Inspection teams at public utilities need to map culverts, plant rooms and rough ground that are unsafe or tiring to walk. They ask for a radio-driven tracked inspection robot that carries a laser scanner and, on a mast, a panoramic camera. It works in rain, mud and grit, passes ordinary doorways and turns on the spot. A small depot with plain machines and hand tools looks after it.

The teams already own the sensors. The scanner is 87 mm across and 79 mm tall. Underneath it has four M3 threads on a 44 mm square and two 3 mm dowel holes 56 mm apart. The camera measures 49 x 122 x 22 mm and has a 1/4-20 thread in its foot and a USB-C socket in its side. Other equipment, fixed with M5 screws at places not yet decided, must be able to take the sensors' place on deck.

| Need | Target or limit |
|---|---|
| Output | 30 a year |
| Length, width, height | at most 850, 650, 900 mm |
| Mass without payload | at most 75 kg |
| Payload | 25 kg |
| Speed on the level | at least 0.9 m/s |
| Slope | 25° empty, 15° with payload |
| Step, up and down | 100 mm |
| Ground clearance | at least 50 mm |
| Scanner's free view | at least 300° around |
| Camera lens above floor | at least 700 mm |
| Supply | 24 V, 710 W rated |
| Mixed mapping on one charge | 2 h |
| Stop button or power loss | halts, and holds on the rated slopes |
| Weather | rain, splashes and mud; no immersion |
| Track change | hand tools, electronics stay enclosed |

The designer's answer:

**What slopes and steps ask of each track**

I size the drive at the mass limit and take rolling resistance as a tenth of the load on the ground. Empty on 25°, the robot needs 75 x 9.81 x (0.423 + 0.091) = 378 N, or 189 N a track. With 25 kg on 15° it needs 100 x 9.81 x (0.259 + 0.097) = 349 N, or 174 N a track. The empty climb sizes the motors. Dropping off the step sizes shafts and hull.

**A raised nose on the track**

If a 190 mm wheel formed the front corner, its tread would reach 112 mm from the axle. A 100 mm edge would meet it 12 mm below the axle, where the track stands at 84°, almost a wall. I therefore put a 94 mm idler ahead of the front wheel and 61 mm higher. Between them the track forms a 40° ramp that covers edges from about 26 to 124 mm high.

Swing arms would soften the ride, but the 190 mm wheels fill the loop from run to run and leave no room for them. The axles are rigid, and the structure has to take the shocks.

The track is a bought endless rubber belt with aramid cords, 110 mm wide, with a central row of horns. Each free wheel is two nylon halves that straddle the horns. The outer half unscrews, so a new track slides on sideways.

**Fitting two drives between the walls**

The hull is 294 mm wide inside. Two in-line drives would need 2 x (115 + 37 + 16) = 336 mm for motors, brakes and encoders alone. The motors therefore lie lengthwise and drive through right-angle 30:1 gearboxes.

Each 250 W motor gives 0.8 N m. At 85 per cent efficiency the sprocket gets 0.8 x 30 x 0.85 = 20.4 N m. At the belt's pitch radius of 97.5 mm that is 209 N, against 189 N needed. At 3,000 rpm the sprocket turns at 100 rpm, which is 1.02 m/s.

A spring-applied 2 N m brake on each motor could hold 60 N m at the sprocket, so the gearbox's rated 45 N m is the limit. The worse slope, 25° empty, asks for 75 x 9.81 x 0.423 / 2 x 0.0975 = 15 N m.

**The sprocket is also a road wheel**

The sprocket overhangs its outer bearing by 35 mm. I estimate 6 kN on it when the laden robot drops off a step at full speed. With bearing centres 32 mm apart, the outer one takes 6 x 67 / 32 = 12.6 kN. A ball bearing of 20 x 47 x 14 has a static rating near 6.5 kN and would be dented. The NJ204 roller bearing has the same size and about 22 kN. The same load on a front wheel would put 3 kN on each of its 6002 bearings, rated near 2.85 kN static. That load must be worked out, and larger bearings fitted if it is as high.

The 20 mm shaft sees 6,000 x 35 / 785 = 267 MPa in that drop. This is close to the yield of normalised C45, and the brake also holds through this shaft. It is therefore made of quenched and tempered 42CrMo4, which yields at about 750 MPa and costs a little more. The drop stays on the test list, since its 6 kN is an estimate. The bearing housing stands on the hull's bare 3 mm side, which is S355 for that reason. Its bending under 6 x 76 = 456 N m isn't worked out yet; it may need a doubler. The rest of the hull is S235.

**Keeping the track tight**

A plain screw adjuster would give no way when a stone gets under the belt. A die spring of 112 N/mm, pressed from 44 to 39 mm, pushes the idler's slide with 560 N. One run leaves the idler nearly level and the other at 40°, so each gets 560 / (1 + 0.77) = 316 N, or an estimated 280 N after friction in the guides. In reverse the upper run carries the pull, so 280 N has to exceed 209 N. The 5 s peak of 418 N makes the idler recoil about 1 mm; whether the teeth then hold the track is to be tested. The idler can recoil 7 mm. The spring is slack after 5 mm of travel, so it can't follow a worn belt by itself: a jack screw behind it is turned on to bring it back to 39 mm, and the slots leave 12 mm for that.

The slide is cranked round the front axle. Its two guide rollers can then stand 176 mm apart in y, nearly in line with the pull, so that it does not cock.

**A hull that stays shut**

The hull is welded from laser-cut and folded steel. Welded aluminium would be lighter, but it softens beside the welds, where the drives and axles load it. Bulkhead, floor and stern are one folded strip between two flat sides. Closed-end rivet nuts keep the screw holes of lid and rear panel from opening into the hull, and foam gaskets seal both. The stub axles screw into blind bosses from outside. The sides run on behind as tail skids, which carry tow eyes and a handle bar.

**Where the sensors see from**

The scanner stands on an aluminium plinth on the sensor box, with the mast 107 mm behind it. With the mast in front, the blind sector would lie in the direction of travel. Behind, the 24 mm mast hides 2 x asin(12 / 107) = 13°, and each aerial at most 7°.

The box stands on two slotted rails 220 mm apart, which take M5 nuts anywhere between their end caps. The box is aluminium sheet, to keep weight low above the deck. A filtered fan cools the computer inside.

**Thirty a year**

No piece justifies a mould. Sheet pieces are laser-cut and folded. Wheels, hubs and shafts are turned, which keeps them round about one axis. Carriers and slides are cut from 12 and 20 mm aluminium plate, and the slides are milled on both faces. Wheel covers are printed on flat backs. Flanged steel sleeves carry the wheel screws' clamp past them, since printed plastic would creep.

**Power, stop and leads**

Rated current is 2 x 12.5 A for the motors, 3 A for the payload and 1.4 A for logic: 29.4 A, or 706 W at 24 V. This sets the 50 A main fuse and 16 mm² leads. The stop button opens the supply of drive relays and brakes and disables the drivers, while the computer stays on. One lead joins hull and sensor box. The leads from the roof hang in loops, so the hood can be laid on a fender before they are unplugged.

**Assembly and track change**

The hull is welded and coated first. Nose, carriers, axles, gearmotors and sprockets follow, then the wheels' inner halves, battery and electronics. The tracks go on before lid, skirts and sensor box.

To change a track, the skirt comes off, the jack screw is turned back, and covers and outer halves are removed. The hull stays closed. Battery and the hull's fuses have no hatch of their own, so reaching them means lifting sensor box and lid.

**Check against the brief**

- Output of 30 a year: met, with no moulds.
- Size: met. It is 736 mm long with a new track and 748 mm with the idler fully forward, 587 mm wide over the skirts and 811 mm high.
- Mass: about 64 kg by estimate; to be weighed.
- Payload of 25 kg: to be tested. The sensor box takes 366 of the rails' 382 mm, so other equipment replaces it.
- Speed: met by calculation, 1.02 m/s.
- Turning on the spot: met by calculation for pull, in bursts. At a friction of 0.8, laden and resting on the end wheels, a track needs 981 x (0.8 x 0.367 / 2 / 0.452 + 0.05) = 368 N, against 418 N for 5 s. The track that runs in reverse then pulls more than its 280 N of tension, so the turn is to be tested.
- Slopes: met by calculation for pull, 209 N against 189 and 174 N. They are not a continuous duty. At rated load the drives turn 600 - 427 = 173 W into heat, and the hull sheds an estimated 100 W, so the controller cuts the current back as it warms. How long a climb lasts before that has still to be worked out, and the buyer has yet to be asked for the longest slope. On 25° a cut of more than a tenth stalls the climb. The robot rolls back only when the pull falls below 75 x 9.81 x (0.423 - 0.091) / 2 = 122 N a track, which leaves time to catch it: once a driven track stands still for 0.2 s, the controller closes both brakes. A blown drive fuse can let the robot roll back without a standstill, so they also close once a track turns against its command for 0.2 s. Before release this is to be tested on the slope. So is grip: climbing and holding on 25° take a friction coefficient of tan 25° = 0.47, which mud may not give.
- Step: the ramp reaches high enough. The climb, and the drop with its load on shaft, wheel bearings and hull side, are to be tested.
- Ground clearance: met, 65 mm.
- Scanner's view: met, at least 330° with the aerials up or leaning.
- Camera lens: met, 788 mm.
- Supply: met, 24 V and 706 W.
- Two hours: 720 Wh allows a mean of 360 W, of which sensors and logic take 106 W; to be tested.
- Stop and hold: holding is met for the brakes, 45 against 15 N m. Halting downhill with payload is to be tested. The brakes have no hand release, so a dead robot is dragged or carried. At 64 kg that can injure people, so moving a dead robot safely is missed. Before the robot goes into use both brakes need a hand release outside the hull, which closes them again when let go. The model doesn't have it: levers that fit between brakes, tray and wall, and a sealed pull through the hull, have still to be worked out.
- Weather: to be tested. The hull is sealed, but the sensor box breathes through filters.
- Track change: met, with hex keys and a spanner, and the hull raised on blocks.

design.py (build123d, millimetres) builds the pieces and their assembly, and ends with product, the parts list, where each made piece names the folder of its shop programs. Its other words: bodies: what moves as one, the first standing still; joins: how the copies of a body hold; joints: a tree, each at 0 in the pose drawn; stops: copies that meet at the end of a range; couples: gears, screws, belts and cables; rolls: how it runs on the floor; springs: their two ends; order: each copy with the way it comes from, and how far; show: about six seconds of the product at work; along: threaded on before the wire is fixed; carries: the load of its use; yearly: how many are made in a year; spec: the ratings, loads, sizes and flows of such a product; drives: what moves each axis; tools: tool points with their payload; harnesses: wires and cables with their ends, holds and runs, cut to length. Part 1 of 4:

FILE: design.py
"""Tracked inspection robot with lidar and camera mast. The nose points to -y; +x is the robot's left."""
import math
from functools import cache

from build123d import *


UP, DOWN, AHEAD, BACK, LEFT, RIGHT = (0, 0, 1), (0, 0, -1), (0, -1, 0), (0, 1, 0), (1, 0, 0), (-1, 0, 0)
SIDES = (-1, 1)
STANDING = (Align.CENTER, Align.CENTER, Align.MIN)
HANGING = (Align.CENTER, Align.CENTER, Align.MAX)
PITCH = {3: 0.5, 4: 0.7, 5: 0.8, 6: 1, 8: 1.25, 16: 1.5}  # ISO 261; M16 fine, the others coarse
TAP_DRILL = {3: 2.5, 4: 3.3, 5: 4.2, 6: 5, 8: 6.8, 16: 14.5}
CLEAR = {3: 3.4, 4: 4.5, 5: 5.5, 6: 6.6, 8: 9}  # ISO 273
LOOSE_M4 = 5  # clearance hole between folded or welded pieces
LEAD = 0.5  # lead-in chamfer on bores, spigots and shaft ends
EDGE_BREAK = 0.3  # on outer plates too large to tumble: milled on the flat ones, brushed on nose, skirts and borders; left undrawn

# Tracks
TRACK_X, TRACK_W, BELT_T, TRACK_PITCHES, FIRST_BAR = 226, 110, 5, 40, 25
BAR_H, BAR_ROOT, BAR_TIP, BAR_BEVEL = 12, 17, 11, 4
NOTCH_X, NOTCH_W, NOTCH_H = (-27, 0, 27), 8, 2
RIB_AT, RIB_TIP, RIB_H = (0.32, 0.44, 0.56, 0.68), 1.2, 1.2  # fine ribs with 45 degree flanks, in pitches behind a bar
HORN_W, HORN_H, HORN_ROOT, HORN_TIP = 22, 9, 14, 8  # guide and drive horns

# Wheels: tread radius, radius of the hollow, radius of the screw circle, screw size
BIG, MIDDLE, IDLER = (95, 60, 70, 5), (70, 42, 52, 5), (47, 24, 32, 4)
FRONT_Y, MIDDLE_Y, REAR_Y, IDLER_Y, IDLER_Z = -135, 47, 232, -282, 173
AXLE_Z, MIDDLE_Z = BAR_H + BELT_T + BIG[0], BAR_H + BELT_T + MIDDLE[0]
HALF_W, INNER_W, GROOVE_W, GROOVE_H, TREAD_EDGE = 40, 38, 24, 10, 1.5
WEB_IN, WEB_OUT, SPIGOT, SPIGOT_PLAY = 13, 30, 3, 0.1
WHEEL_BEARING, DRIVE_BEARING = (15, 20.4, 32, 9), (20, 26.5, 47, 14)  # ball bearing 6002-2RS and roller bearing NJ204 E: bore, inner ring, outside, width
SEAT_PRESS, SEAT_OVER, JOURNAL_PLAY = 0.02, 0.01, 0.02  # the free wheels' seats are N7, since their outer rings turn
BEARING_IN, BEARING_STOP, SPACER_COLLAR = 18, 28, (27.4, 4)
BEARING_REACH = BEARING_IN + WHEEL_BEARING[3]
BARREL_D, BARREL_FLANGE, BARREL_PCD, BARREL_TAP, WHEEL_SEAL = 40, (62, 5), 51, 12.5, (20, 32, 7)  # the free wheels' hub; seal to DIN 3760
BARREL_IN, BARREL_OUT = WEB_OUT + BARREL_FLANGE[1], BEARING_REACH + 1
MUD_HOLE, MUD_AT, HEAD_POCKET = 10, 84, (9, 6)  # in the drive rims
WHEEL_SCREWS = 6
# The wheel screws bear on flanged sleeves, which keep the covers out of the clamp. 1.5 N m on M5 and 0.8 N m on M4 put 13 MPa at most on the nylon
SLEEVES, SLEEVE_FLANGE, SLEEVE_PROUD, SLEEVE_PLAY = {5: (7, 14), 4: (6, 11)}, 1.5, 0.2, 0.2  # by screw size: shank and flange
# Self-tapping steel inserts, by screw size: outer thread, its pitch, length, pilot hole and its depth, and how far they are sunk (the idler's lie past its groove)
INSERTS, INSERT_ROOM = {5: (8, 1, 10, (7.2, 16), 0), 4: (6.5, 0.75, 8, (5.8, 26), 14)}, 0.2
COVER_MARGIN, COVER_RIM, COVER_BOSS, COVER_DISH, COVER_H, COVER_PLAY, BAY_SLOPE = 4, 2, 6, 9, 11.4, 0.4, 40
TEETH, GAP_AT, GAP_R, GAP_FLANK, SPROCKET_WEB = 16, 88, 5.5, 18, 14

# Hull
HULL_X, SIDE_T, BELLY_T, FRAME_T, LID_T = 150, 3, 2.5, 5, 4
FLOOR_Z, DECK_Z, BULKHEAD_Y, STERN_Y, DECK_FRONT = 65, 225, -185, 300, -207
GASKET_T, GASKET_GAP, SPACER_D = 2.4, 1.5, 9  # self-adhesive closed-cell foam; the heads of the rivet nuts set its squeeze
# Closed-end rivet nuts, so that no screw hole opens into the hull: hole, the collar that setting folds up behind the sheet, length of thread, floor
NUT_HOLE, NUT_COLLAR, NUT_THREAD, NUT_FLOOR = 6, (8, 1.5), 9.5, 1.5
WALL_X, LID_X, LID_Z = HULL_X - SIDE_T, HULL_X - 1, DECK_Z - LID_T
FRAME_Z = LID_Z - GASKET_GAP
BELLY = [(BULKHEAD_Y, FRAME_Z - FRAME_T), (BULKHEAD_Y, 85), (-170, FLOOR_Z), (278, FLOOR_Z), (STERN_Y, 90), (STERN_Y, FRAME_Z - FRAME_T)]
HATCH_X, HATCH_Y = 130, (-164, 279)
SEAM_X, LID_SINK = 139, 9  # countersink for ISO 10642 M4
LID_SCREWS = [(s * SEAM_X, -175 + 77.5 * k) for s in SIDES for k in range(7)] + [(s * 52, y) for s in SIDES for y in (-175, 290)]
NOSE_SCREWS = [(s * x, -197) for s in SIDES for x in (52, SEAM_X)]
DECK_HOLES = LID_SCREWS + NOSE_SCREWS
# The sides run on as tail skids, which prop the robot from 34 degrees of pitch. They carry the tow eyes, and a bar that guards the controls and serves as a handle
SKID, SKID_R = [(STERN_Y, 90), (316, 76), (390, 76), (390, 116), (STERN_Y, 170)], 16
TAIL_BAR, TAIL_BAR_AT, TOW_EYE, TOW_EYE_AT = (20, 2), (SKID[2][0] - SKID_R, SKID[2][1] + SKID_R), 24, (338, 120)
LAMP_GLAND, GLAND_HOLE, GLAND_GRIP = (122, 194), 12.2, 15
TIE_MOUNT, MOUNT_Y = (19, 19, 4.5), (-15, -130)
BRACKET_X, BRACKET_Z, BRACKET_T, BRACKET_W, BRACKET_LEGS = 119, 158, 4, 30, (37, 25)

# Deck rails: slot 6 for M5 slot nuts
RAIL_X, RAIL_W, RAIL_H, RAIL_Y, RAIL_L = 110, 40, 20, 13, 382
SLOT_NECK, SLOT_W, SLOT_LIP, SLOT_H = 6.2, 12, 3, 9.2
RAIL_SCREWS, RAIL_TAP = [(-12.5, -165), (12.5, -55), (-12.5, 55), (12.5, 165)], 13.5
CAP_TOP, CAP_FOOT, CAP_TONGUE = 3, 17, 10
CAP_SCREWS, CAP_TAP, TONGUE_PLAY = [(0, s * (RAIL_L - CAP_TONGUE) / 2) for s in SIDES], 7.2, 0.3  # the caps come off to slide nuts in

# Carriers, axles and tensioners
CARRIER_T = 12
CARRIER_X = HULL_X + CARRIER_T
CARRIER = [(-328, 174), (-302, 146), (-188, 146), (-160, 88), (12, 88), (22, 65), (72, 65), (135, 142), (135, 198), (-319, 198), (-328, 188)]
CARRIER_SCREWS = [(-162, 140), (-5, 165), (60, 177), (95, 140)]
STUB_FLANGE, IDLER_FLANGE = (44, 7, 36), (34, 6, 30)  # diameter, thickness, across the flats
AXLE_THREAD, AXLE_BODY, AXLE_STUD, END_TAP = 16, 32, 18, 17
BOSS_D, BOSS_OUT, BOSS_IN, BOSS_FLANGE, BOSS_TAP, BOSS_DRILL = 26, 14, 9, (34, 4), 18.5, 21  # axle bosses in the hull's sides
# The slide is cranked round the front axle. Its guides lie far apart and nearly in the line of the track's pull, so that it doesn't cock
GUIDE_AT, SPRING_Y = [(-224, IDLER_Z), (-48, 113)], -96
SLIDE, SLIDE_R = [(-302, 148), (-122, 148), (-90, 116), (-90, 88), (-11, 88), (-11, 138), (-82, 138), (SPRING_Y, 152), (SPRING_Y, 198), (-302, 198)], 4
SLIDE_T, SLIDE_PLATE, STRIP_T, STRIP_DOWEL, STRIP_DOWELS = 19, 20, 3, (3, 14), [(-180, 185), (-75, 96)]  # faced on both sides from the plate
SLIDE_X = CARRIER_X + STRIP_T
TENSION = (-17, 12)  # the slots' travel toward the nose: back to fit the track, on to take up 21 mm of its length
ROLLER, ROLLER_END_PLAY, ROLLER_PLAY = (8, 12, 24, 12), 0.2, 0.2  # yoke roller NA22/8-2RS: bore, inner ring, outside, width
GUIDE_WASHER, GUIDE_BORE, GUIDE_SINK = (34, 7), 8.4, 18
GUIDE_PLAY = 0.6  # beside the web: 0.2 to 0.9 with the strip at +-0.2, the web at +-0.05 and the inner ring at -0.12
SLIDE_WEB = ROLLER[3] - STRIP_T - GUIDE_PLAY
STROKE, SLIDE_SLOTS = TENSION[1] - TENSION[0], [(y + sum(TENSION) / 2, z) for y, z in GUIDE_AT]
SLIDE_SLOT, SLIDE_RECESS, SLIDE_REBATE = ((STROKE + width, width) for width in (ROLLER[2] + ROLLER_PLAY, GUIDE_WASHER[0] + 1, GUIDE_WASHER[0] + 4))
GUIDE_COVER_T, GUIDE_COVER_PLAY = 2, 0.4  # the covers keep grease in the guides and mud out
# Recoil spring to ISO 10243, 112 N/mm: 560 N as set and 1340 N where the plunger bottoms. With the guides' friction
# that is 280 N in each run as set, 365 N where recoil starts and 875 N where it ends
SPRING_BORE, SPRING_D, SPRING_FREE, SPRING_SET, RECOIL = 10, 20, 44, 39, 7
PLUNGER_HEAD, PLUNGER_TAP, PLUNGER_BORE = 14, 10, 20  # the plunger is locked on the jack screw's tip
JACK_Y, JACK_X, JACK_Z, JACK_BLOCK, JACK_SCREW_Z = -15, 14, 165, (12, 44, 25), 14  # a spanner reaches the locknut between front and middle wheel
JACK_TIP = SPRING_Y + SPRING_SET + PLUNGER_HEAD - PLUNGER_TAP + 2
STAYS, STAY_D, STAY_STUD, TOMMY_HOLE, BUFFER_H = [(35, 177), (120, 170)], 14, 11, 5, 5

# Sprocket shaft and its housing; places are distances from the robot's middle
HOUSING_IN, HOUSING_OUT, HOUSING_D, HOUSING_NOSE, HOUSING_FLANGE, HOUSING_FLANGE_T, HOUSING_PCD = 144, 209, 54, 42, 92, 10, 68
DRIVE_BEARING_X, SEAL, SEAL_X = (152, 184), (25, 35, 7), 200  # seal to DIN 3760
BEARING_RIBS, RIB_PLAY = (29.7, 38.8, 2.5), 0.1  # NJ204 E: the inner ring's rib, the bore of the outer ring's ribs, their width
BORE_CLIP_SLOT = 1.85  # groove width to DIN 472
ORING, ORING_GROOVE = (80, 2), (2.8, 1.5)  # round the outside of the screws
SHAFT_IN, SHAFT_COLLAR, HUB_OUT, HUB_WASHER = 85, 26, 247, (30, 6)
END_DRAW = 0.5  # shafts and axles end short, so that the end screw clamps what sits on them
SHAFT_OUT, SLEEVE_X = HUB_OUT - END_DRAW, DRIVE_BEARING_X[1] + DRIVE_BEARING[3]
KEY_DEPTH, KEYWAY_TO, KEY_X = 3.5, 12.8, (115, 229)  # DIN 6885
HUB_IN, HUB_D, HUB_FLANGE, HUB_PCD, CLAMP_RING_T, LABYRINTH = 207, 40, 74, 58, 4, (44, 4)
HUB_FACE = TRACK_X - SPROCKET_WEB / 2
HUB_SEAT_X = HUB_IN + LABYRINTH[1] - END_DRAW  # the hub's sliding seat begins just inside the seal sleeve

# Gearmotors
GEARBOX_W, GEARBOX_H, GEARBOX_REACH = 90, 80, 55
GEARBOX_SCREWS = [(-47, s * 24) for s in SIDES]  # they hold the gearmotor to the wall with the housing off
MOTOR_D, MOTOR_L, MOTOR_FLANGE_T, MOTOR_BOLTS, MOTOR_LEAD = 80, 115, 8, 68, 103
BRAKE_D, BRAKE_L, BRAKE_PCD, BRAKE_LEAD = 76, 37, 66, 24
ENCODER_D, ENCODER_L, ENCODER_PCD = 36, 16, 46
MOTOR_X, MOTOR_Y = WALL_X - GEARBOX_W / 2, REAR_Y - GEARBOX_REACH
BRAKE_Y = MOTOR_Y - MOTOR_L
ENCODER_Y = BRAKE_Y - BRAKE_L

# Skirts: across the fender x, z, front end, rear end
SKIN_T, SKIN_R, SKIRT_X = 1.5, 1.5, 289
FENDER = [(SKIRT_X + SKIN_T, 226, -216, 224), (274, 253, -192, 195), (170, 253, -188, 195), (151, DECK_Z + SKIN_T, DECK_FRONT, 222)]
ARM_Y, ARM_T, ARM_W, ARM_FOOT, ARM_TIP, ARM_SCREW_X = (-140, 150), 4, (70, 36), 200, 262, (195, 245)  # two arms on the hull carry each fender
SKIRT_FOOT, SKIRT_CORNER = [(-142, 96), (230, 96), (268, 177)], 12
CREASE, CREASE_ANGLE = ((232, 213), (-185, 178)), 2.5
VENTS, VENT_TOP, VENT_W, VENT_LEAN = [(-19, 144), (-63, 132), (-109, 120)], 176, 12, 29  # y at the top, z of the foot
BORDER_T, BORDER_W, BORDER_TOP, BORDER_R = 3, 10, 223, 10

# Nose and lamp
NOSE = [(-187, LID_Z), (-214, LID_Z), (-243, 180), (-189, 86)]
NOSE_X = HULL_X - 1.5  # it clears the carriers however the welded hull comes out
LAMP_DROP, LAMP_WINDOW = 44, (262, 38)  # the lamp's middle, down the face from the tip
BEZEL, BEZEL_FUNNEL, BEZEL_POCKET = (2 * (WALL_X - GASKET_GAP), 56, 14), 5, (238, 32, 7)
BEZEL_PAD = (5, 11, 2)  # a rubber washer on each end takes up the width of the welded hull
PANES, PANE_H, PANE_R = [(-85, 60), (-27, 52), (27, 52), (85, 60)], 26, 3.5
LENS, LAMP_BOARD = (236, 30, 2), (250, 50)
LAMP_BOARD_SCREWS = [(x, s * 20.5) for x in (-110, 0, 110) for s in SIDES]
LAMP_STUDS, STUD_HOLE, BEZEL_END_SCREW, BEZEL_TAPS = [(s * 139, 8) for s in SIDES], 4.5, -14, (6, 11)
LAMP_COVER, LAMP_COVER_WALL, LAMP_PLUG = (258, BEZEL[1], 7), 2, (0, 8)
HUMP, HUMP_AT = (60, 18, 17), (LAMP_PLUG[0] + 20, LAMP_PLUG[1])  # the room for the lamp's plug
LAMP_OUTLET, OUTLET_HOLE = (HUMP_AT[0] + HUMP[0] / 2, HUMP_AT[1], -11.5), 6
BUMPER, BUMPER_AT = (2 * NOSE_X, 18, 3), 33
CHIN, CHIN_AT = (124, 23, 10), -33

# Battery, electronics tray and rear panel
BATTERY, BATTERY_Y, BATTERY_STEP = (210, 160, 133), -80, (32, 35)
CRADLE_T, CRADLE_LIP, PAD_T, PAD_GAP, STRAP_T, STRAP_FOOT = 1.5, 18, 6, 4, 3, 127
BATTERY_Z = FLOOR_Z + BELLY_T + CRADLE_T + PAD_GAP
BATTERY_TOP = BATTERY_Z + BATTERY[2]
POLE_Y, POLE_Z = BATTERY_Y + (BATTERY[1] - BATTERY_STEP[0]) / 2, BATTERY_TOP - BATTERY_STEP[1] + 2
PLUS_X, FUSE_X, MINUS_X, CHARGE_PORT_X, HEAT_PORT_X, FUSE_H, LUG_T = 5, 35, 65, 90, -33, 12, 1
TRAY_T, TRAY_X, TRAY_TONGUE, TRAY_Y, TRAY_SCREW_Y = 3, 126, 72, (18, 87, 217), (96, 208)
TRAY_Z = BRACKET_Z + TRAY_T
LANE_X, LANE_Y, TIE_SLOT, TIE_BRIDGE = 61, (60, 125, 200), (3, 6), 8
BOARD_T, STANDOFF_D, STANDOFF_L, BOARD_INSET = 1.6, 4.2, 8, 5
CONTROL_BOARD, CONTROL_AT = (100, 80), (0, 63)
POWER_BOARD, POWER_AT = (100, 96), (0, 160)
DRIVER, DRIVER_AT, EAR, EAR_T = (48, 64, 19), (97, 152), 10, 3
SHUNT, SHUNT_Y, SHUNT_STUDS, HEAVY_WASHER = (60, 150, 30), 120, [(0, s * 84) for s in SIDES], (4.3, 12, 1.6)
PANEL, PANEL_WINDOW, PANEL_Z, PANEL_T = (264, 100), (228, 64), 160, 2  # gasket and nuts keep below the weld of the deck frame
PANEL_Y = STERN_Y + GASKET_GAP + PANEL_T
PANEL_SCREWS = [(x, s * 41) for x in (-123, -41, 41, 123) for s in SIDES]
STOP_AT, GAUGE_AT, SWITCH_AT, PAYLOAD_AT, CHARGE_AT, RECEIVER_AT, BREATHER_AT = (-92, 12), (-50, 14), (0, 8), (55, 12), (92, 12), (-40, -21), (36, -18)
STOP_HOLE, SOCKET_HOLE, SMA_D, SMA_HOLE = 22.3, 20.2, 6.35, 6.5  # IEC 60947-5-1, M20, SMA 1/4-36
SMA_ORING, SMA_RECESS, SMA_FLANGE = (6.5, 1), (9.1, 0.75), 11  # an O-ring in each SMA bulkhead's shoulder seals on the inside of the sheet
GAUGE_DEEP, LAMP_CABLE, PAYLOAD_CABLE, LIDAR_CABLE = 24, 4, 6.8, 6
SOCKET_DEEP, ELBOW, SMA_TAIL, STOP_DEEP, SWITCH_DEEP, SWITCH_STUD_X, RECEIVER = 10.5, (30, 24), 14, 47, 38, 12, (28, 14, 36)

# Sensor box
BOX_X, BOX_T, BOX_R, ROOF_Z = 130, 2, 2, 400
BOX_Z = DECK_Z + RAIL_H
BOX = [(196, BOX_Z), (196, 345), (130, ROOF_Z), (-106, ROOF_Z), (-170, 345), (-170, BOX_Z)]
DOUBLER, DOUBLER_Y = (236, 228, 4), 14
DOUBLER_Z = ROOF_Z - BOX_T - DOUBLER[2]
SHELF_X, SHELF_Y, SHELF_LIP, SHELF_R = 126, (-154, 180), 82, 4  # the payload tray is a welded pan that the hood overlaps
LEDGE_OPENING, LEDGE_Z = (240, 318), BOX_Z + SHELF_LIP + PAD_GAP  # a ledge in the hood presses its gasket onto the pan's rim
FAN, FAN_BORE, FAN_SCREWS, FAN_X, OUTLET_X, FAN_Z, FILTER = (60, 25), 57, 50, 12, 31, 46, (64, 6)  # air comes and goes under the hood's ends
SHELF_Z = BOX_Z + TRAY_T
POSTS, POST_D, POST_STUD, POST_TAP, POST_FLATS = [(s * RAIL_X, y) for s in SIDES for y in (-78, 110)], 16, (25, 11), 16, (13, 14)  # the stud: its length, and how far it stands out
BOX_GLAND, GLAND_NOTCH = (55, BOX_Z + 23), 24
COMPUTER, COMPUTER_AT = (120, 100, 52), (31, -52)
INTERFACE, INTERFACE_AT = (56, 66, 30), (-63, -26)
ROUTER, ROUTER_AT = (74, 56, 26), (-57, 132)
PAYLOAD_BOARD, PAYLOAD_BOARD_AT = (76, 56), (55, 98)
SHELF_TIES = [(-8, 76)]

# Sockets of the cased units: place on the unit, way out, width and height of the rim
PORT_H = 1
DRIVER_PORTS = {"motor": ((0, -32, 12), AHEAD, 18, 10), "supply": ((0, 16, 19), UP, 10, 18), "signal": ((-10, -18, 19), UP, 7, 18)}
COMPUTER_PORTS = {"lidar": ((-31, 50, 16), BACK, 16, 14), "router": ((-9, 50, 28), BACK, 16, 14), "camera": ((14, 50, 30), BACK, 11, 11), "supply": ((39, 50, 18), BACK, 18, 9)}
INTERFACE_PORTS = {"lidar": ((0, -33, 17), AHEAD, 16, 16), "data": ((12, 33, 16), BACK, 16, 14), "supply": ((-12, 33, 16), BACK, 10, 9)}
ROUTER_PORTS = {"data": ((20, -28, 16), AHEAD, 16, 14), "supply": ((-12, -28, 14), AHEAD, 10, 9), "right": ((-22, 8, 26), UP, 8, 8), "left": ((22, 8, 26), UP, 8, 8)}

# Plinth, lidar, mast, camera, aerials
PLINTH, PLINTH_R, PLINTH_WALL, PLINTH_TOP, PLINTH_BOSS, POCKET_R = (108, 150, 35), 10, 3, 5, 15, 7
LIDAR_Y, PLINTH_SCREWS, PLINTH_TAP = 2, (88, 130), 12
GRILLE, GRILLE_PITCH, GRILLE_SLOT, GRILLE_Z = 15, 4.4, (2, 22), 13
SIDE_SLOT, SIDE_SLOT_Y, SIDE_SLOT_Z = (28, 2.5), (14, 46), 27
LIDAR_D, LIDAR_BASE, LIDAR_WINDOW, LIDAR_WINDOW_D, LIDAR_CAP, LIDAR_FINS = 87, 21, 33, 77, 25, 32
LIDAR_SCREWS, LIDAR_DOWEL, DOWEL_HOLE, LIDAR_DOWEL_X = 44, 3, 2.98, 28
LIDAR_Z, LIDAR_PORT, LIDAR_PLUG_L = ROOF_Z + PLINTH[2], (47, 11), 34
BUSH_Y, BUSH_HOLE, BUSH_BORE = -119, (16, 20), 6  # the hole passes the plugs; a split bush fills it
MAST_Y, MAST_D, MAST_BORE, MAST_TOP, FLUTES, FLUTE = 109, 24, 19, 668, 16, (1.6, 0.8)
FOOT_D, FOOT_T, FOOT_PCD, FOOT_SPIGOT, FOOT_BORE, GROMMET_HOLE, MAST_PLAY = 38, 8, 30, 32, 11.5, 12, 0.1
DRAIN_D, DRAIN_Z, LEAD_SLOT, LEAD_ANGLE = 2.5, 2.5, 6, 45  # the camera lead enters a slot on the far side of the mast; the foot drains
HEAD_SPIGOT, HEAD_COLLAR, HEAD_H, NECK_D = 18, 2, 9, 19
MAST_Z = ROOF_Z + FOOT_T
FOOT_SCREW_Z, HEAD_SCREW_Z = (8, 24), -6
LEAD_Z = MAST_TOP - HEAD_SPIGOT - LEAD_SLOT / 2
TRIPOD_D, TRIPOD_HOLE, TRIPOD_L, TRIPOD_RECESS = 6.35, 6.6, 31.75, (12, 7.5)  # 1/4-20 UNC, ISO 1222
CAGE_PIN_X, CAGE_PIN_HOLE, CAGE_PIN_IN = 6.5, 3.05, 4  # a dowel keeps the cage from turning
USB_Z, USB_SHELL, USB_BODY, USB_DROP, USB_CABLE = 92, (8.3, 2.5, 6.5), (22, 7, 8), 16, 3  # USB type C in the camera's left side
CAMERA, CAMERA_R, CAMERA_LENS_Z, LENS_RING = (49, 122, 22), 9, 105, (14.8, 13.2, 2)
CAMERA_BUTTON, CAMERA_BUTTON_Z, BUTTON_SEAM = (6, 12), (58, 96), 0.6
CAGE, CAGE_CORNER, CAGE_WAISTS = (59, 134, 25), 10, [(18, 38), (48, 108)]
CAGE_Z, CAGE_WALL = MAST_TOP + HEAD_H, (CAGE[1] - CAMERA[1]) / 2
AERIAL_X, AERIAL_Y, AERIAL_Z, AERIAL_L, AERIAL_LEAN = 69, 81, 416, 176, 44

# Circlip to DIN 472, slot nut, key to DIN 6885
BORE_CLIP_T = 1.75  # ring thickness
BORE_CLIP_LUG = 6.4  # height of the lugs, across the ring
BORE_CLIP_B = 4.4  # ring's width opposite the gap
BORE_CLIP_HOLE = 2.5  # plier holes
BORE_CLIP_GROOVE = 49.5  # groove diameter
BORE_CLIP_GAP = 10  # gap between the lugs, fitted
SLOT_NUT_THREAD = 5  # thread diameter
SLOT_NUT_L = 17  # length along the groove
SLOT_NUT_W = 10.6  # width under the lips
SLOT_NUT_B = 5  # thickness under the lips
SLOT_NUT_EDGE = 3.2  # height of the upright sides, above the bevels
SLOT_NUT_NECK = 5.9  # width of the rib that stands in the opening
SLOT_NUT_RIB = 0.9  # height of that rib
SLOT_NUT_END = 6  # from the thread's axis to the near end
SLOT_NUT_BALL = 3  # diameter of the sprung ball
SLOT_NUT_OUT = 1.2  # the ball stands out, pressed in by the groove's floor
KEY_B = 6  # width
KEY_H = 6  # height
KEY_L = 28  # length over the round ends
KEY_CHAMFER = 0.3  # chamfer of the long edges


def place(x, y, z, way=UP, across=None):
    """Puts a piece's origin there, with its z along way and its x along across."""
    return Plane((x, y, z), x_dir=across or (BACK if way[0] else LEFT), z_dir=way).location


def outward(side, x, y, z, angle=0):
    """On a wheel's axis, z pointing away from the hull."""
    return place(side * x, y, z, (side, 0, 0), (0, *polar(1, angle)))


def polar(r, angle):
    return r * math.cos(math.radians(angle)), r * math.sin(math.radians(angle))


def circle_of(r, count, start=0):
    return [polar(r, start + 360 * k / count) for k in range(count)]


def corners(w, h, at=(0, 0)):
    return [(at[0] + s * w / 2, at[1] + t * h / 2) for s in SIDES for t in SIDES]


def board_holes(size, at=(0, 0)):
    return corners(size[0] - 2 * BOARD_INSET, size[1] - 2 * BOARD_INSET, at)


def ear_holes(size, at=(0, 0)):
    return corners(size[0] - EAR, size[1] + EAR, at)


def wheel_screws(wheel):
    return circle_of(wheel[2], WHEEL_SCREWS, 30)


def barrel_screws():
    return circle_of(BARREL_PCD / 2, 3)


def rim_keepers():
    """Two screws hold the inner rim to the sprocket; their heads clock the outer rim."""
    return circle_of(BIG[2], 2)


def turns(points):
    """The angle by which a polyline turns left at each inner corner."""
    ways = [math.degrees(math.atan2(b[1] - a[1], b[0] - a[0])) for a, b in zip(points, points[1:])]
    return [(b - a + 180) % 360 - 180 for a, b in zip(ways, ways[1:])]


def inset(points, t):
    """The polyline that runs t to the left of this one."""
    lefts = [Vector(a[1] - b[1], b[0] - a[0]).normalized() for a, b in zip(points, points[1:])]
    moved = [Vector(p) + (m + n) * (t / (1 + m.dot(n))) for p, m, n in zip(points, lefts[:1] + lefts, lefts + lefts[-1:])]
    return [(p.X, p.Y) for p in moved]


def outline(points, plane=Plane.XY, rounds=()):
    """A closed sketch; rounds lists corners with their radii."""
    area = sum(a[0] * b[1] - a[1] * b[0] for a, b in zip(points, points[1:] + points[:1]))
    with BuildSketch(plane) as sketch:
        Polygon(*(points if area > 0 else points[::-1]), align=None)
        for corner, radius in rounds:
            fillet(sketch.vertices().sort_by_distance((*corner, 0))[0], radius)
    return sketch.sketch


def half_section(points):
    """Radius and height, to revolve about z."""
    return outline(points, Plane.XZ)


def strip(points, t, radius, plane):
    """The section of a folded sheet that lies to the left of the polyline."""
    back = inset(points, t)
    rounds = [(p, radius + t * (a > 0)) for p, a in zip(points[1:], turns(points))]
    rounds += [(p, radius + t * (a < 0)) for p, a in zip(back[1:], turns(points))]
    return outline(points + back[::-1], plane, rounds)


def fold(plate, t, a, b, angle, radius):
    """Puts a bend into a plate that lies on z = 0: what is left of the line a to b turns up by angle."""
    along = (Vector(b) - Vector(a)).normalized()
    line = Plane(Vector(a), z_dir=Vector(UP).cross(along))
    hinge = Axis((*a, t + radius), along) if angle > 0 else Axis((*a, -radius), -along)
    with BuildPart() as flap:
        add(plate)
        split(bisect_by=line, keep=Keep.TOP)
    with BuildPart() as folded:
        add(plate)
        split(bisect_by=line, keep=Keep.BOTTOM)
        revolve([f for f in flap.faces() if abs(line.to_local_coords(f.center()).Z) < 1e-5], hinge, abs(angle))
        add(flap.part.rotate(hinge, abs(angle)))
    return folded.part


def drilled_depth(d, depth):
    return depth + 3 * PITCH[d]


def drilled(d, depth):
    """The room of a blind hole below z = 0, with the drill's point."""
    with BuildPart() as room:
        revolve(half_section([(0, 0), (d / 2, 0), (d / 2, -depth), (0, -depth - 0.3 * d)]), Axis.Z)
    return room.part


def tapped(d, depth):
    """The room of a blind tapped hole below z = 0, with the drill's run-on and point."""
    core, deep = TAP_DRILL[d] / 2, drilled_depth(d, depth)
    with BuildPart() as room:
        revolve(half_section([(0, 0), (d / 2, 0), (d / 2, -depth), (core, -depth), (core, -deep), (0, -deep - 0.6 * core)]), Axis.Z)
    return room.part


def stud_relief(d):
    """Diameter and width of the relief under a stud's shoulder."""
    return d - 2 * round(0.7 * PITCH[d], 1), math.ceil(1.5 * PITCH[d])


def stud_end(d, length):
    """Half section of a threaded end below z = 0, from its tip to the relief under the shoulder."""
    neck, width = stud_relief(d)
    return [(0, -length), (neck / 2, -length), (d / 2, (d - neck) / 2 - length), (d / 2, -width), (neck / 2, -width), (neck / 2, 0)]


def track_wraps():
    """For each wheel that bends the track: centre, radius, and the angles at which the track meets and leaves it."""
    wheels = [(Vector(FRONT_Y, AXLE_Z), BIG[0]), (Vector(REAR_Y, AXLE_Z), BIG[0]), (Vector(IDLER_Y, IDLER_Z), IDLER[0])]
    leaves = [math.degrees(math.atan2((b - a).Y, (b - a).X) - math.acos((r - q) / (b - a).length)) for (a, r), (b, q) in zip(wheels, wheels[1:] + wheels[:1])]
    return [(c, r, leaves[k - 1], leaves[k - 1] + (leaves[k] - leaves[k - 1]) % 360) for k, (c, r) in enumerate(wheels)]


def track_stations(phase=0):
    """One point a pitch on the track's inner face, each with the angle of the outward normal."""
    wraps, legs = track_wraps(), []
    for (a, r, _, leave), (b, q, meet, end) in zip(wraps, wraps[1:] + wraps[:1]):
        legs.append(((b + polar(q, meet) - a - polar(r, leave)).length, (a, r, meet), (b, q, meet)))
        legs.append((math.radians(end - meet) * (q + BELT_T / 2), (b, q, meet), (b, q, end)))
    total, stations = sum(leg[0] for leg in legs), []
    for k in range(TRACK_PITCHES):
        run = (FIRST_BAR + (k + phase) * total / TRACK_PITCHES) % total
        for length, start, stop in legs:
            if 0 <= run < length:
                centre, radius, angle = (u + (v - u) * (run / length) for u, v in zip(start, stop))
                stations.append((centre + polar(radius, angle), angle))
            run -= length
    return stations


def track_loop(lift):
    """The area inside the line that runs lift outside the wheels."""
    arcs = [[c + polar(r + lift, a) for a in (meet, (meet + leave) / 2, leave)] for c, r, meet, leave in track_wraps()]
    with BuildSketch() as loop:
        with BuildLine():
            for before, arc in zip(arcs[-1:] + arcs, arcs):
                Line(before[2], arc[0])
                ThreePointArc(*arc)
        make_face()
    return loop.sketch


def face_plane(a, b, along):
    """The outer face of a side profile's leg a to b, with its origin that far from a."""
    way = (Vector(0, *b) - Vector(0, *a)).normalized()
    return Plane(Vector(0, *a) + way * along, x_dir=LEFT, z_dir=way.cross(Vector(LEFT)))


def under_crease(side, y, z, height):
    """A place on the skirt's lower facet, height outward from its inner face, with z pointing at the hull."""
    a, b = (Vector(side * (SKIRT_X - SKIN_R), *p) for p in CREASE)
    along = (b - a).normalized()
    return Pos(a) * Location((0, 0, 0), along, -side * CREASE_ANGLE) * Pos(-a) * place(side * (SKIRT_X + height), y, z, (-side, 0, 0))


LAMP_FACE = face_plane(NOSE[2], NOSE[3], LAMP_DROP)
BEZEL_BACK = LAMP_FACE.offset(-SKIN_T - GASKET_GAP - BEZEL[2])
BEZEL_END = BEZEL_BACK.from_local_coords((0, BEZEL_END_SCREW, BEZEL[2] / 2))
BUSH_FACE = face_plane(BOX[3], BOX[4], math.dist(BOX[3], BOX[4]) * (BUSH_Y - BOX[3][0]) / (BOX[4][0] - BOX[3][0]))
STAY_L = round(under_crease(1, *STAYS[0], 0).position.X - CARRIER_X - BUFFER_H + 0.5, 1)  # the buffers are squeezed 0.5 and 1.1
SPROCKET_ANGLE = track_stations()[12][1] % (360 / TEETH) + 12 * 360 / TEETH  # tooth gaps under the horns


# ---------------------------------------------------------------- Hull

def make_hull_belly():
    """Bulkhead, floor and stern in one folded strip."""
    with BuildPart() as belly:
        extrude(strip(BELLY, BELLY_T, BELLY_T, Plane.YZ), WALL_X, both=True)
        with BuildSketch(Plane.XZ.offset(-STERN_Y)):
            with Locations((0, PANEL_Z)):
                RectangleRounded(*PANEL_WINDOW, 6)
                with Locations(*PANEL_SCREWS):
                    Circle(NUT_HOLE / 2)
        extrude(amount=BELLY_T, mode=Mode.SUBTRACT)
        with Locations(place(LAMP_GLAND[0], BULKHEAD_Y, LAMP_GLAND[1], AHEAD)):
            Hole(GLAND_HOLE / 2, BELLY_T)
    return belly.part


def make_hull_side():
    nose = inset(NOSE, SKIN_T)
    with BuildPart() as side:
        extrude(outline([*nose[1:], *BELLY[2:4], *SKID, (STERN_Y, FRAME_Z)], rounds=[(p, 5) for p in nose[1:3] + BELLY[2:4] + SKID[:2]] + [(p, SKID_R) for p in SKID[2:]]), SIDE_T)
        for spot, d in ((TAIL_BAR_AT, TAIL_BAR[0] + 0.3), (TOW_EYE_AT, TOW_EYE)):
            with Locations(spot):
                Hole(d / 2)
        with Locations((REAR_Y, AXLE_Z)):
            Hole(HOUSING_D / 2 + 0.15)
            with Locations(*circle_of(HOUSING_PCD / 2, 4, 45), *GEARBOX_SCREWS):
                Hole(CLEAR[6] / 2)
        with Locations((FRONT_Y, AXLE_Z), (MIDDLE_Y, MIDDLE_Z)):
            Hole(BOSS_D / 2 + 0.15)
        with Locations(*CARRIER_SCREWS):
            Hole(CLEAR[8] / 2)
        with Locations((BEZEL_END.Y, BEZEL_END.Z)):
            Hole(CLEAR[5] / 2)
    return side.part


def make_tail_bar():
    with BuildPart() as bar:
        Cylinder(TAIL_BAR[0] / 2, 2 * HULL_X)
        Hole(TAIL_BAR[0] / 2 - TAIL_BAR[1])
    return bar.part


def make_axle_boss():
    """Welded into the hull's side from within. Its thread is blind, so an axle is changed from outside and the hull stays shut."""
    r, (flange, t), core = BOSS_D / 2, BOSS_FLANGE, TAP_DRILL[AXLE_THREAD] / 2
    with BuildPart() as boss:
        revolve(half_section([(0, -BOSS_IN), (r + t - BOSS_IN, -BOSS_IN), (r, -t), (flange / 2, -t), (flange / 2, 0), (r, 0), (r, BOSS_OUT - 1), (r - 1, BOSS_OUT), (0, BOSS_OUT)]), Axis.Z)
        with Locations((0, 0, BOSS_OUT)):
            Hole(AXLE_THREAD / 2, BOSS_TAP)
            Hole(core, BOSS_DRILL)
    return boss.part


def deck_sketch(half, front, hatch=True):
    with BuildSketch() as deck:
        with Locations((0, (front + STERN_Y) / 2)):
            RectangleRounded(2 * half, STERN_Y - front, 1)
        if hatch:
            with Locations((0, sum(HATCH_Y) / 2)):
                RectangleRounded(2 * HATCH_X, HATCH_Y[1] - HATCH_Y[0], 8, mode=Mode.SUBTRACT)
    return deck.sketch


def make_deck_frame():
    with BuildPart() as frame:
        extrude(deck_sketch(WALL_X, DECK_FRONT), FRAME_T)
        with Locations(*DECK_HOLES):
            Hole(NUT_HOLE / 2)
    return frame.part


def make_lid_gasket():
    with BuildPart() as gasket:
        extrude(deck_sketch(LID_X, BULKHEAD_Y), GASKET_T)
        with Locations(*LID_SCREWS):
            Hole(SPACER_D / 2)
    return gasket.part


def make_deck_lid():
    with BuildPart() as lid:
        extrude(deck_sketch(LID_X, DECK_FRONT, hatch=False), LID_T)
        with Locations(*[(x, y, LID_T) for x, y in DECK_HOLES]):
            CounterSinkHole(CLEAR[4] / 2, LID_SINK / 2, counter_sink_angle=90)
        with Locations(*[(s * RAIL_X + x, RAIL_Y + y) for s in SIDES for x, y in RAIL_SCREWS]):
            Hole(CLEAR[6] / 2)
    return lid.part


def make_wall_bracket():
    reach, rise = BRACKET_LEGS
    with BuildPart() as bracket:
        extrude(strip([(-reach, -BRACKET_T), (0, -BRACKET_T), (0, rise - BRACKET_T)], BRACKET_T, BRACKET_T, Plane.XZ), BRACKET_W / 2, both=True)
        with Locations((BRACKET_X - WALL_X, 0)):
            Hole(4 / 2)
    return bracket.part


def rail_section():
    half = [(RAIL_W / 2 - 1, 0), (RAIL_W / 2, 1), (RAIL_W / 2, RAIL_H - 1), (RAIL_W / 2 - 1, RAIL_H), (SLOT_NECK / 2, RAIL_H),
            (SLOT_NECK / 2, RAIL_H - SLOT_LIP), (SLOT_W / 2, RAIL_H - SLOT_LIP), (SLOT_W / 2, RAIL_H - SLOT_H)]
    return half + [(-x, z) for x, z in half[::-1]]


def make_deck_rail():
    with BuildPart() as rail:
        extrude(outline(rail_section(), Plane.XZ), RAIL_L / 2, both=True)
        with Locations(*[place(x, y, 0, DOWN) for x, y in RAIL_SCREWS]):
            add(tapped(6, RAIL_TAP), mode=Mode.SUBTRACT)
        with Locations(*[(x, y, RAIL_H - SLOT_H) for x, y in CAP_SCREWS]):
            add(tapped(3, CAP_TAP), mode=Mode.SUBTRACT)
    return rail.part


def make_rail_cap():
    with BuildPart() as cap:
        extrude(outline([(0, 0), (RAIL_H, 0), (RAIL_H, CAP_TOP), (0, CAP_FOOT)], Plane.YZ), RAIL_W / 2, both=True)
        chamfer(cap.faces().sort_by(Axis.Z)[-1].edges().sort_by(Axis.Y)[1:], 1)
        with Locations((0, RAIL_H - SLOT_H)):
            Box(SLOT_W - TONGUE_PLAY, SLOT_H - SLOT_LIP - TONGUE_PLAY, CAP_TONGUE, align=(Align.CENTER, Align.MIN, Align.MAX))
        chamfer(cap.edges().group_by(Axis.Z)[0], 1)
        with Locations(place(0, RAIL_H, -CAP_TONGUE / 2, BACK)):
            Hole(CLEAR[3] / 2)
    return cap.part


def make_battery_cradle():
    w, h = BATTERY[0] / 2, BATTERY[1] / 2
    with BuildPart() as blank:
        with BuildSketch():
            Rectangle(2 * w - 6, 2 * h - 6)
            RectangleRounded(2 * (w + CRADLE_LIP), h, 3)
            RectangleRounded(w, 2 * (h + CRADLE_LIP), 3)
            RectangleRounded(w, h, 10, mode=Mode.SUBTRACT)
        extrude(amount=CRADLE_T)
    cradle = blank.part
    for a, b in (((w, h), (w, -h)), ((w, -h), (-w, -h)), ((-w, -h), (-w, h)), ((-w, h), (w, h))):
        cradle = fold(cradle, CRADLE_T, a, b, 90, CRADLE_T)
    return cradle


def make_battery_pad():
    with BuildPart() as pad:
        Box(BATTERY[0] - 14, BRACKET_W, PAD_T, align=STANDING)
    return pad.part


def make_battery_strap():
    leg, top = BATTERY[0] / 2 + 1.5, BATTERY_TOP + PAD_GAP - BRACKET_Z
    with BuildPart() as strap:
        extrude(strip([(-STRAP_FOOT, 0), (-leg, 0), (-leg, top), (leg, top), (leg, 0), (STRAP_FOOT, 0)], STRAP_T, STRAP_T, Plane.XZ), BRACKET_W / 2, both=True)
        with Locations((-BRACKET_X, 0), (BRACKET_X, 0)):
            Hole(LOOSE_M4 / 2)
    return strap.part


def make_electronics_tray():
    front, shoulder, rear = TRAY_Y
    half = [(TRAY_TONGUE, front), (TRAY_TONGUE, shoulder), (TRAY_X, shoulder), (TRAY_X, rear)]
    edge = half + [(-x, y) for x, y in half[::-1]]
    with BuildPart() as tray:
        extrude(outline(edge, rounds=[(p, 4) for p in edge]), TRAY_T)
        with Locations(*[(s * BRACKET_X, y) for s in SIDES for y in TRAY_SCREW_Y]):
            Hole(LOOSE_M4 / 2)
        with Locations(*board_holes(CONTROL_BOARD, CONTROL_AT), *board_holes(POWER_BOARD, POWER_AT)):
            Hole(STANDOFF_D / 2)
        with Locations(*[(s * x, y) for s in SIDES for x, y in ear_holes(DRIVER, DRIVER_AT)]):
            Hole(3 / 2)
        with Locations(*[(s * LANE_X + t * TIE_BRIDGE / 2, y) for s in SIDES for t in SIDES for y in LANE_Y]):
            Box(*TIE_SLOT, TRAY_T, align=STANDING, mode=Mode.SUBTRACT)
    return tray.part


def make_rear_panel():
    with BuildPart() as panel:
        with BuildSketch():
            RectangleRounded(*PANEL, 6)
        extrude(amount=PANEL_T)
        for spots, d in ((PANEL_SCREWS, CLEAR[4]), ([STOP_AT, GAUGE_AT, SWITCH_AT], STOP_HOLE), ([PAYLOAD_AT, CHARGE_AT], SOCKET_HOLE), ([RECEIVER_AT], SMA_HOLE),
                         ([BREATHER_AT], GLAND_HOLE)):
            with Locations(*spots):
                Hole(d / 2)
    return panel.part


def make_panel_gasket():
    with BuildPart() as gasket:
        with BuildSketch():
            RectangleRounded(*PANEL, 6)
            RectangleRounded(*PANEL_WINDOW, 6, mode=Mode.SUBTRACT)
        extrude(amount=GASKET_T)
        with Locations(*PANEL_SCREWS):
            Hole(SPACER_D / 2)
    return gasket.part


# ---------------------------------------------------------------- Nose and lamp

def make_nose():
    with BuildPart() as nose:
        extrude(strip(NOSE, SKIN_T, SKIN_R, Plane.YZ), NOSE_X, both=True)
        with BuildSketch(LAMP_FACE):
            RectangleRounded(*LAMP_WINDOW, 2)
        extrude(amount=-SKIN_T, mode=Mode.SUBTRACT)
        with BuildSketch(Plane.XY.offset(LID_Z)):  # open slots slide round the heads of the rivet nuts
            with Locations(*[(x, NOSE[0][0]) for x, _ in NOSE_SCREWS]):
                SlotCenterToCenter(2 * (NOSE[0][0] - NOSE_SCREWS[0][1]), SPACER_D + 1, rotation=90)
        extrude(amount=-SKIN_T, mode=Mode.SUBTRACT)
    return nose.part


def make_bumper_strip():
    with BuildPart() as bumper:
        Box(*BUMPER, align=STANDING)
    return bumper.part


def make_chin_pad():
    w, h, t = CHIN
    with BuildPart() as pad:
        base = outline([(-w / 2 + 8, -h / 2), (w / 2 - 8, -h / 2), (w / 2, h / 2), (-w / 2, h / 2)])
        extrude(base, 1.5)
        extrude(pad.faces().sort_by(Axis.Z)[-1], t - 1.5, taper=12)
    return pad.part


def make_lamp_bezel():
    """Reflector frame with four panes; it also ties the nose to the hull's sides."""
    with BuildPart() as bezel:
        Box(*BEZEL, align=STANDING)
        with BuildSketch(Plane.XY.offset(BEZEL[2])):
            RectangleRounded(*LAMP_WINDOW, BEZEL_FUNNEL + PANE_R)  # round corners
        extrude(amount=-BEZEL_FUNNEL, taper=45, mode=Mode.SUBTRACT)
        with BuildSketch():
            RectangleRounded(*BEZEL_POCKET[:2], PANE_R)
        extrude(amount=BEZEL_POCKET[2], mode=Mode.SUBTRACT)
        with BuildSketch():
            for x, w in PANES:
                with Locations((x, 0)):
                    RectangleRounded(w, PANE_H, PANE_R)
        extrude(amount=BEZEL[2], mode=Mode.SUBTRACT)
        with Locations(*LAMP_STUDS):
            Hole(STUD_HOLE / 2)
        with Locations(*[place(x, y, 0, DOWN) for x, y in LAMP_BOARD_SCREWS]):
            add(tapped(3, BEZEL_TAPS[0]), mode=Mode.SUBTRACT)
        with Locations(*[place(s * BEZEL[0] / 2, BEZEL_END_SCREW, BEZEL[2] / 2, (s, 0, 0)) for s in SIDES]):
            add(tapped(5, BEZEL_TAPS[1]), mode=Mode.SUBTRACT)
    return bezel.part

def make_lamp_gasket():
    with BuildPart() as gasket:
        with BuildSketch():
            RectangleRounded(BEZEL[0] + 1, BEZEL[1], 2)
            RectangleRounded(LAMP_WINDOW[0] + 1, LAMP_WINDOW[1] + 1, 2, mode=Mode.SUBTRACT)
        extrude(amount=GASKET_T)
        with Locations(*LAMP_STUDS):
            Hole(SPACER_D / 2)
    return gasket.part


def make_lamp_cover():
    """Shuts the back of the lamp against spray; the lead leaves through the end of its hump."""
    with BuildPart() as cover:
        for wall, mode in ((0, Mode.ADD), (LAMP_COVER_WALL, Mode.SUBTRACT)):
            for (w, h, deep), at in ((LAMP_COVER, (0, 0)), (HUMP, HUMP_AT)):
                with Locations(at):
                    Box(w - 2 * wall, h - 2 * wall, deep - wall, align=HANGING, mode=mode)
        with Locations(place(*LAMP_OUTLET, LEFT)):
            Hole(OUTLET_HOLE / 2, LAMP_COVER_WALL)
    return cover.part


def make_lamp_lens():
    with BuildPart() as lens:
        with BuildSketch():
            RectangleRounded(*LENS[:2], PANE_R)
        extrude(amount=LENS[2])
    return lens.part


# ---------------------------------------------------------------- Circuit boards

def bare_board(size, holes):
    with BuildPart() as board:
        Box(*size, BOARD_T, align=STANDING)
        with Locations(*holes):
            Hole(3.2 / 2)
    return board.part


def make_lamp_board():
    return bare_board(LAMP_BOARD, LAMP_BOARD_SCREWS)


def make_control_board():
    return bare_board(CONTROL_BOARD, board_holes(CONTROL_BOARD))


def make_power_board():
    return bare_board(POWER_BOARD, board_holes(POWER_BOARD))


def make_payload_board():
    return bare_board(PAYLOAD_BOARD, board_holes(PAYLOAD_BOARD))


# ---------------------------------------------------------------- Running gear

def make_track():
    """A bought endless track, as it lies on the wheels. Its aramid cords run on the pitch line and are left undrawn"""
    root, tip = BELT_T - 1, BELT_T + BAR_H
    with BuildPart() as bar:
        extrude(outline([(root, -BAR_ROOT / 2), (tip, -BAR_TIP / 2), (tip, BAR_TIP / 2), (root, BAR_ROOT / 2)]), TRACK_W / 2, both=True)
        chamfer(bar.faces().sort_by(Axis.X)[-1].edges().filter_by(Axis.Y), BAR_BEVEL)
        for x in NOTCH_X:
            extrude(outline([(tip, x - NOTCH_W / 2), (tip, x + NOTCH_W / 2), (tip - NOTCH_H, x + 1.5), (tip - NOTCH_H, x - 1.5)], Plane.XZ), BAR_ROOT / 2, both=True, mode=Mode.SUBTRACT)
        horn = [(-HORN_H, HORN_TIP / 2), (1, HORN_ROOT / 2), (root, HORN_ROOT / 2)]
        extrude(outline(horn + [(x, -y) for x, y in horn[::-1]]), HORN_W / 2, both=True)
    rib = [(RIB_H, RIB_TIP / 2), (-0.2, RIB_TIP / 2 + RIB_H + 0.2)]
    rib = outline(rib + [(x, -y) for x, y in rib[::-1]])
    with BuildPart() as track:
        with BuildSketch(Plane.XY.offset(-TRACK_W / 2)):
            add(track_loop(BELT_T))
            with Locations(*[Location(p, a) * Pos(BELT_T, 0) for phase in RIB_AT for p, a in track_stations(phase)]):
                add(rib)
            add(track_loop(0), mode=Mode.SUBTRACT)
        extrude(amount=TRACK_W, clean=False)
        with Locations(*[Location(p, a) for p, a in track_stations()]):
            add(bar.part, clean=False)
    return track.part


def make_carrier():
    with BuildPart() as carrier:
        extrude(outline(CARRIER, rounds=[(p, 2 if p[0] < -300 else 10) for p in CARRIER]), CARRIER_T)
        with Locations((FRONT_Y, AXLE_Z), (MIDDLE_Y, MIDDLE_Z)):
            Hole(BOSS_D / 2 + 0.5)
        with Locations(*CARRIER_SCREWS, *STAYS, *GUIDE_AT):
            Hole(8 / 2)
        with Locations(*[(JACK_Y, JACK_Z + s * JACK_SCREW_Z) for s in SIDES]):
            Hole(6 / 2)
        with Locations(*STRIP_DOWELS):
            Hole(DOWEL_HOLE / 2)
    return carrier.part


def axle(foot, stud, flange):
    """A stub axle that stands on a face foot from the robot's middle. Its body ends 1 mm from the hub and shields the seal."""
    shield, shoulder, end = TRACK_X - BARREL_IN - 1 - foot, TRACK_X - BEARING_REACH - foot, TRACK_X + BEARING_REACH - foot - END_DRAW
    journal, land, (d, t, flats) = (WHEEL_BEARING[0] - JOURNAL_PLAY) / 2, WHEEL_SEAL[0] / 2, flange
    body = [(AXLE_BODY / 2, t), (AXLE_BODY / 2, shield)] if shield > t else []
    with BuildPart() as stub:
        revolve(half_section([*stud_end(AXLE_THREAD, stud), (d / 2, 0), (d / 2, t), *body, (land, shield), (land, shoulder - 1.5), (land - LEAD, shoulder),
                              (journal, shoulder), (journal, end - 1), (journal - LEAD, end), (0, end)]), Axis.Z)
        Box(flats, 2 * d, 4 * end, mode=Mode.INTERSECT)
        with Locations((0, 0, end)):
            add(tapped(6, END_TAP), mode=Mode.SUBTRACT)
    return stub.part


def make_stub_axle():
    return axle(CARRIER_X, AXLE_STUD, STUB_FLANGE)


def make_idler_axle():
    return axle(SLIDE_X + SLIDE_T, SLIDE_T - 1, IDLER_FLANGE)


def make_bearing_spacer():
    """Its collar keeps it in line with the bearings until the axle is through."""
    r, (collar, w) = 19 / 2, SPACER_COLLAR
    half = [(collar / 2, w / 2), (r, w / 2), (r, BEARING_IN - 0.3), (r - 0.3, BEARING_IN), (0, BEARING_IN)]
    with BuildPart() as spacer:
        revolve(half_section(half + [(x, -z) for x, z in half[::-1]]), Axis.Z)
        Hole(15.25 / 2)
        chamfer(spacer.edges().filter_by(GeomType.CIRCLE).group_by(SortBy.RADIUS)[0], 0.3)
    return spacer.part


def make_wheel_hub():
    """Holds both bearings and, inboard, the seal. The inner wheel half is screwed to its flange."""
    r, seat, flange = (BARREL_D - SPIGOT_PLAY) / 2, (WHEEL_BEARING[2] - SEAT_PRESS) / 2, BARREL_FLANGE[0] / 2
    with BuildPart() as hub:
        revolve(half_section([(seat + LEAD, -BARREL_IN), (flange - LEAD, -BARREL_IN), (flange, LEAD - BARREL_IN), (flange, -WEB_OUT), (r, -WEB_OUT), (r, BARREL_OUT - 1), (r - 1, BARREL_OUT),
                              (seat + LEAD, BARREL_OUT), (seat, BARREL_OUT - LEAD), (seat, BEARING_IN), (BEARING_STOP / 2, BEARING_IN), (BEARING_STOP / 2, -BEARING_IN), (seat, -BEARING_IN),
                              (seat, 1 - BARREL_IN)]), Axis.Z)
        with Locations(*barrel_screws()):
            Hole(CLEAR[4] / 2)
    return hub.part


def slide_outline():
    return outline(SLIDE, rounds=[(p, SLIDE_R) for p in SLIDE])


@cache
def make_left_tension_slide():
    """z = 0 runs on the wear strip. Each pocket is a slot for the roller, a recess for the washer and a rebate for the cover."""
    with BuildPart() as slide:
        extrude(slide_outline(), SLIDE_T)
        for size, floor in ((SLIDE_SLOT, 0), (SLIDE_RECESS, SLIDE_WEB), (SLIDE_REBATE, SLIDE_T - GUIDE_COVER_T)):
            with BuildSketch(Plane.XY.offset(floor)):
                with Locations(*SLIDE_SLOTS):
                    SlotOverall(*size)
            extrude(amount=SLIDE_T, mode=Mode.SUBTRACT)
        with Locations((IDLER_Y, IDLER_Z)):
            Hole(AXLE_THREAD / 2)
        with Locations(place(SPRING_Y, JACK_Z, JACK_X - STRIP_T, LEFT)):
            add(drilled(SPRING_BORE, PLUNGER_BORE), mode=Mode.SUBTRACT)
    return slide.part


def make_right_tension_slide():
    with BuildPart() as slide:
        mirror(make_left_tension_slide(), Plane.XY)
    return slide.part


def make_wear_strip():
    """It lies under the whole slide, and shuts the guides' pockets from behind."""
    with BuildPart() as wear:
        extrude(slide_outline(), STRIP_T)
        with Locations(*GUIDE_AT):
            Hole(ROLLER[2] / 2 + 0.5)
        with Locations(*STRIP_DOWELS):
            Hole(STRIP_DOWEL[0] / 2 + 0.2)
    return wear.part


def make_guide_washer():
    """Bolted solid onto the roller's inner ring; the slide's web runs under it. Countersunk for ISO 10642 M8."""
    r, t, bore, sink = GUIDE_WASHER[0] / 2, GUIDE_WASHER[1], GUIDE_BORE / 2, GUIDE_SINK / 2
    with BuildPart() as washer:
        revolve(half_section([(bore, 0), (r - 0.3, 0), (r, 0.3), (r, t - LEAD), (r - LEAD, t), (sink, t), (bore, t + bore - sink)]), Axis.Z)
    return washer.part


def make_guide_cover():
    with BuildPart() as cover:
        with BuildSketch():
            SlotOverall(*(size - GUIDE_COVER_PLAY for size in SLIDE_REBATE))
        extrude(amount=GUIDE_COVER_T)
    return cover.part


def make_spring_plunger():
    """The spring sits under its head, on z = 0; its stem runs in the slide's tail, and its cone bottoms in that of the bore."""
    r, head, land = SPRING_BORE / 2 - 0.1, SPRING_D / 2, 1
    apex = RECOIL - SPRING_SET - PLUNGER_BORE - 0.3 * SPRING_BORE
    with BuildPart() as plunger:
        revolve(half_section([(0, apex + 0.6 * land), (land, apex + 0.6 * land), (r, apex + 0.6 * r), (r, 0), (head, 0), (head, PLUNGER_HEAD - LEAD), (head - LEAD, PLUNGER_HEAD), (0, PLUNGER_HEAD)]), Axis.Z)
        with Locations((0, 0, PLUNGER_HEAD)):
            add(tapped(8, PLUNGER_TAP), mode=Mode.SUBTRACT)
    return plunger.part


def make_jack_block():
    with BuildPart() as block:
        Box(*JACK_BLOCK, align=STANDING)
        with Locations((0, -JACK_SCREW_Z), (0, JACK_SCREW_Z)):
            Hole(CLEAR[6] / 2)
        with Locations(place(0, 0, JACK_X, LEFT)):
            Hole(8 / 2)
    return block.part


def tread(wheel, inner):
    """The running face of a wheel half, from the groove's flank outward. An outer half ends in a lip that centres the cover, and a step for the sleeves' flanges."""
    r, _, circle, screw = wheel
    face, seat, step = INNER_W if inner else HALF_W + TREAD_EDGE, r - COVER_MARGIN + COVER_PLAY, circle + SLEEVES[screw][1] / 2 + 1
    lip = [] if inner else [(seat + LEAD, face), (seat, face - LEAD), (seat, HALF_W), (step, HALF_W), (step, HALF_W - SLEEVE_FLANGE)]
    return [(r - TREAD_EDGE, GROOVE_W / 2), (r, GROOVE_W / 2 + TREAD_EDGE), (r, face - TREAD_EDGE), (r - TREAD_EDGE, face), *lip]


def spigot(hollow, z):
    """A centring ring that stands below the face at z."""
    r = hollow + SPIGOT - SPIGOT_PLAY
    return [(hollow, z - SPIGOT), (r - LEAD, z - SPIGOT), (r, z - SPIGOT + LEAD), (r, z)]


def insert_hole(screw):
    """The room of an insert's pilot hole below z = 0, opened out as far as the insert is sunk."""
    outside, _, _, pilot, sunk = INSERTS[screw]
    with BuildPart() as room:
        add(drilled(*pilot))
        if sunk:
            add(drilled(outside + INSERT_ROOM, sunk))
    return room.part


def wheel_half(wheel, inner):
    """Two halves on one hub straddle the track's horns. The outer one comes off to change the track."""
    r, hollow, _, screw = wheel
    bore, recess = BARREL_D / 2, hollow + SPIGOT
    dish, face = (max(hollow, BARREL_FLANGE[0] / 2 + 4), INNER_W) if inner else (hollow, HALF_W - SLEEVE_FLANGE)
    joint = spigot(hollow, 0) if inner else [(hollow, SPIGOT + 0.5), (recess, SPIGOT + 0.5), (recess, LEAD), (recess + LEAD, 0)]
    with BuildPart() as half:
        revolve(half_section([*joint, (r - GROOVE_H, 0), (r - GROOVE_H, GROOVE_W / 2), *tread(wheel, inner), (dish + 2, face), (dish - 2, WEB_OUT), (bore + LEAD, WEB_OUT),
                              (bore, WEB_OUT - LEAD), (bore, WEB_IN + LEAD), (bore + LEAD, WEB_IN), (hollow, WEB_IN)]), Axis.Z)
        if inner:
            with Locations(*[(x, y, WEB_OUT) for x, y in barrel_screws()]):
                add(tapped(4, BARREL_TAP), mode=Mode.SUBTRACT)
        with Locations(*[place(x, y, 0, DOWN) for x, y in wheel_screws(wheel)]):
            if inner:
                add(insert_hole(screw), mode=Mode.SUBTRACT)
            else:
                Hole(CLEAR[screw] / 2)
    return half.part


def make_front_wheel_inner():
    return wheel_half(BIG, True)


def make_front_wheel_outer():
    return wheel_half(BIG, False)


def make_middle_wheel_inner():
    return wheel_half(MIDDLE, True)


def make_middle_wheel_outer():
    return wheel_half(MIDDLE, False)


def make_idler_inner():
    return wheel_half(IDLER, True)


def make_idler_outer():
    return wheel_half(IDLER, False)


def drive_rim(inner):
    """The inner rim has a hole beside each tooth gap, through which the horns press the mud out."""
    _, hollow, _, screw = BIG
    face = INNER_W if inner else HALF_W - SLEEVE_FLANGE
    with BuildPart() as rim:
        revolve(half_section([*spigot(hollow, GROOVE_W / 2), *tread(BIG, inner), (hollow + 1, face), (hollow, face - 1)]), Axis.Z)
        if inner:
            with Locations(*[place(x, y, GROOVE_W / 2, DOWN) for x, y in wheel_screws(BIG) + rim_keepers()]):
                add(insert_hole(screw), mode=Mode.SUBTRACT)
            with PolarLocations(MUD_AT, TEETH):
                Hole(MUD_HOLE / 2)
        else:
            with Locations(*wheel_screws(BIG)):
                Hole(CLEAR[screw] / 2)
            with Locations(*[place(x, y, GROOVE_W / 2, DOWN) for x, y in rim_keepers()]):
                add(drilled(*HEAD_POCKET), mode=Mode.SUBTRACT)
    return rim.part


def make_drive_rim_inner():
    return drive_rim(True)


def make_drive_rim_outer():
    return drive_rim(False)
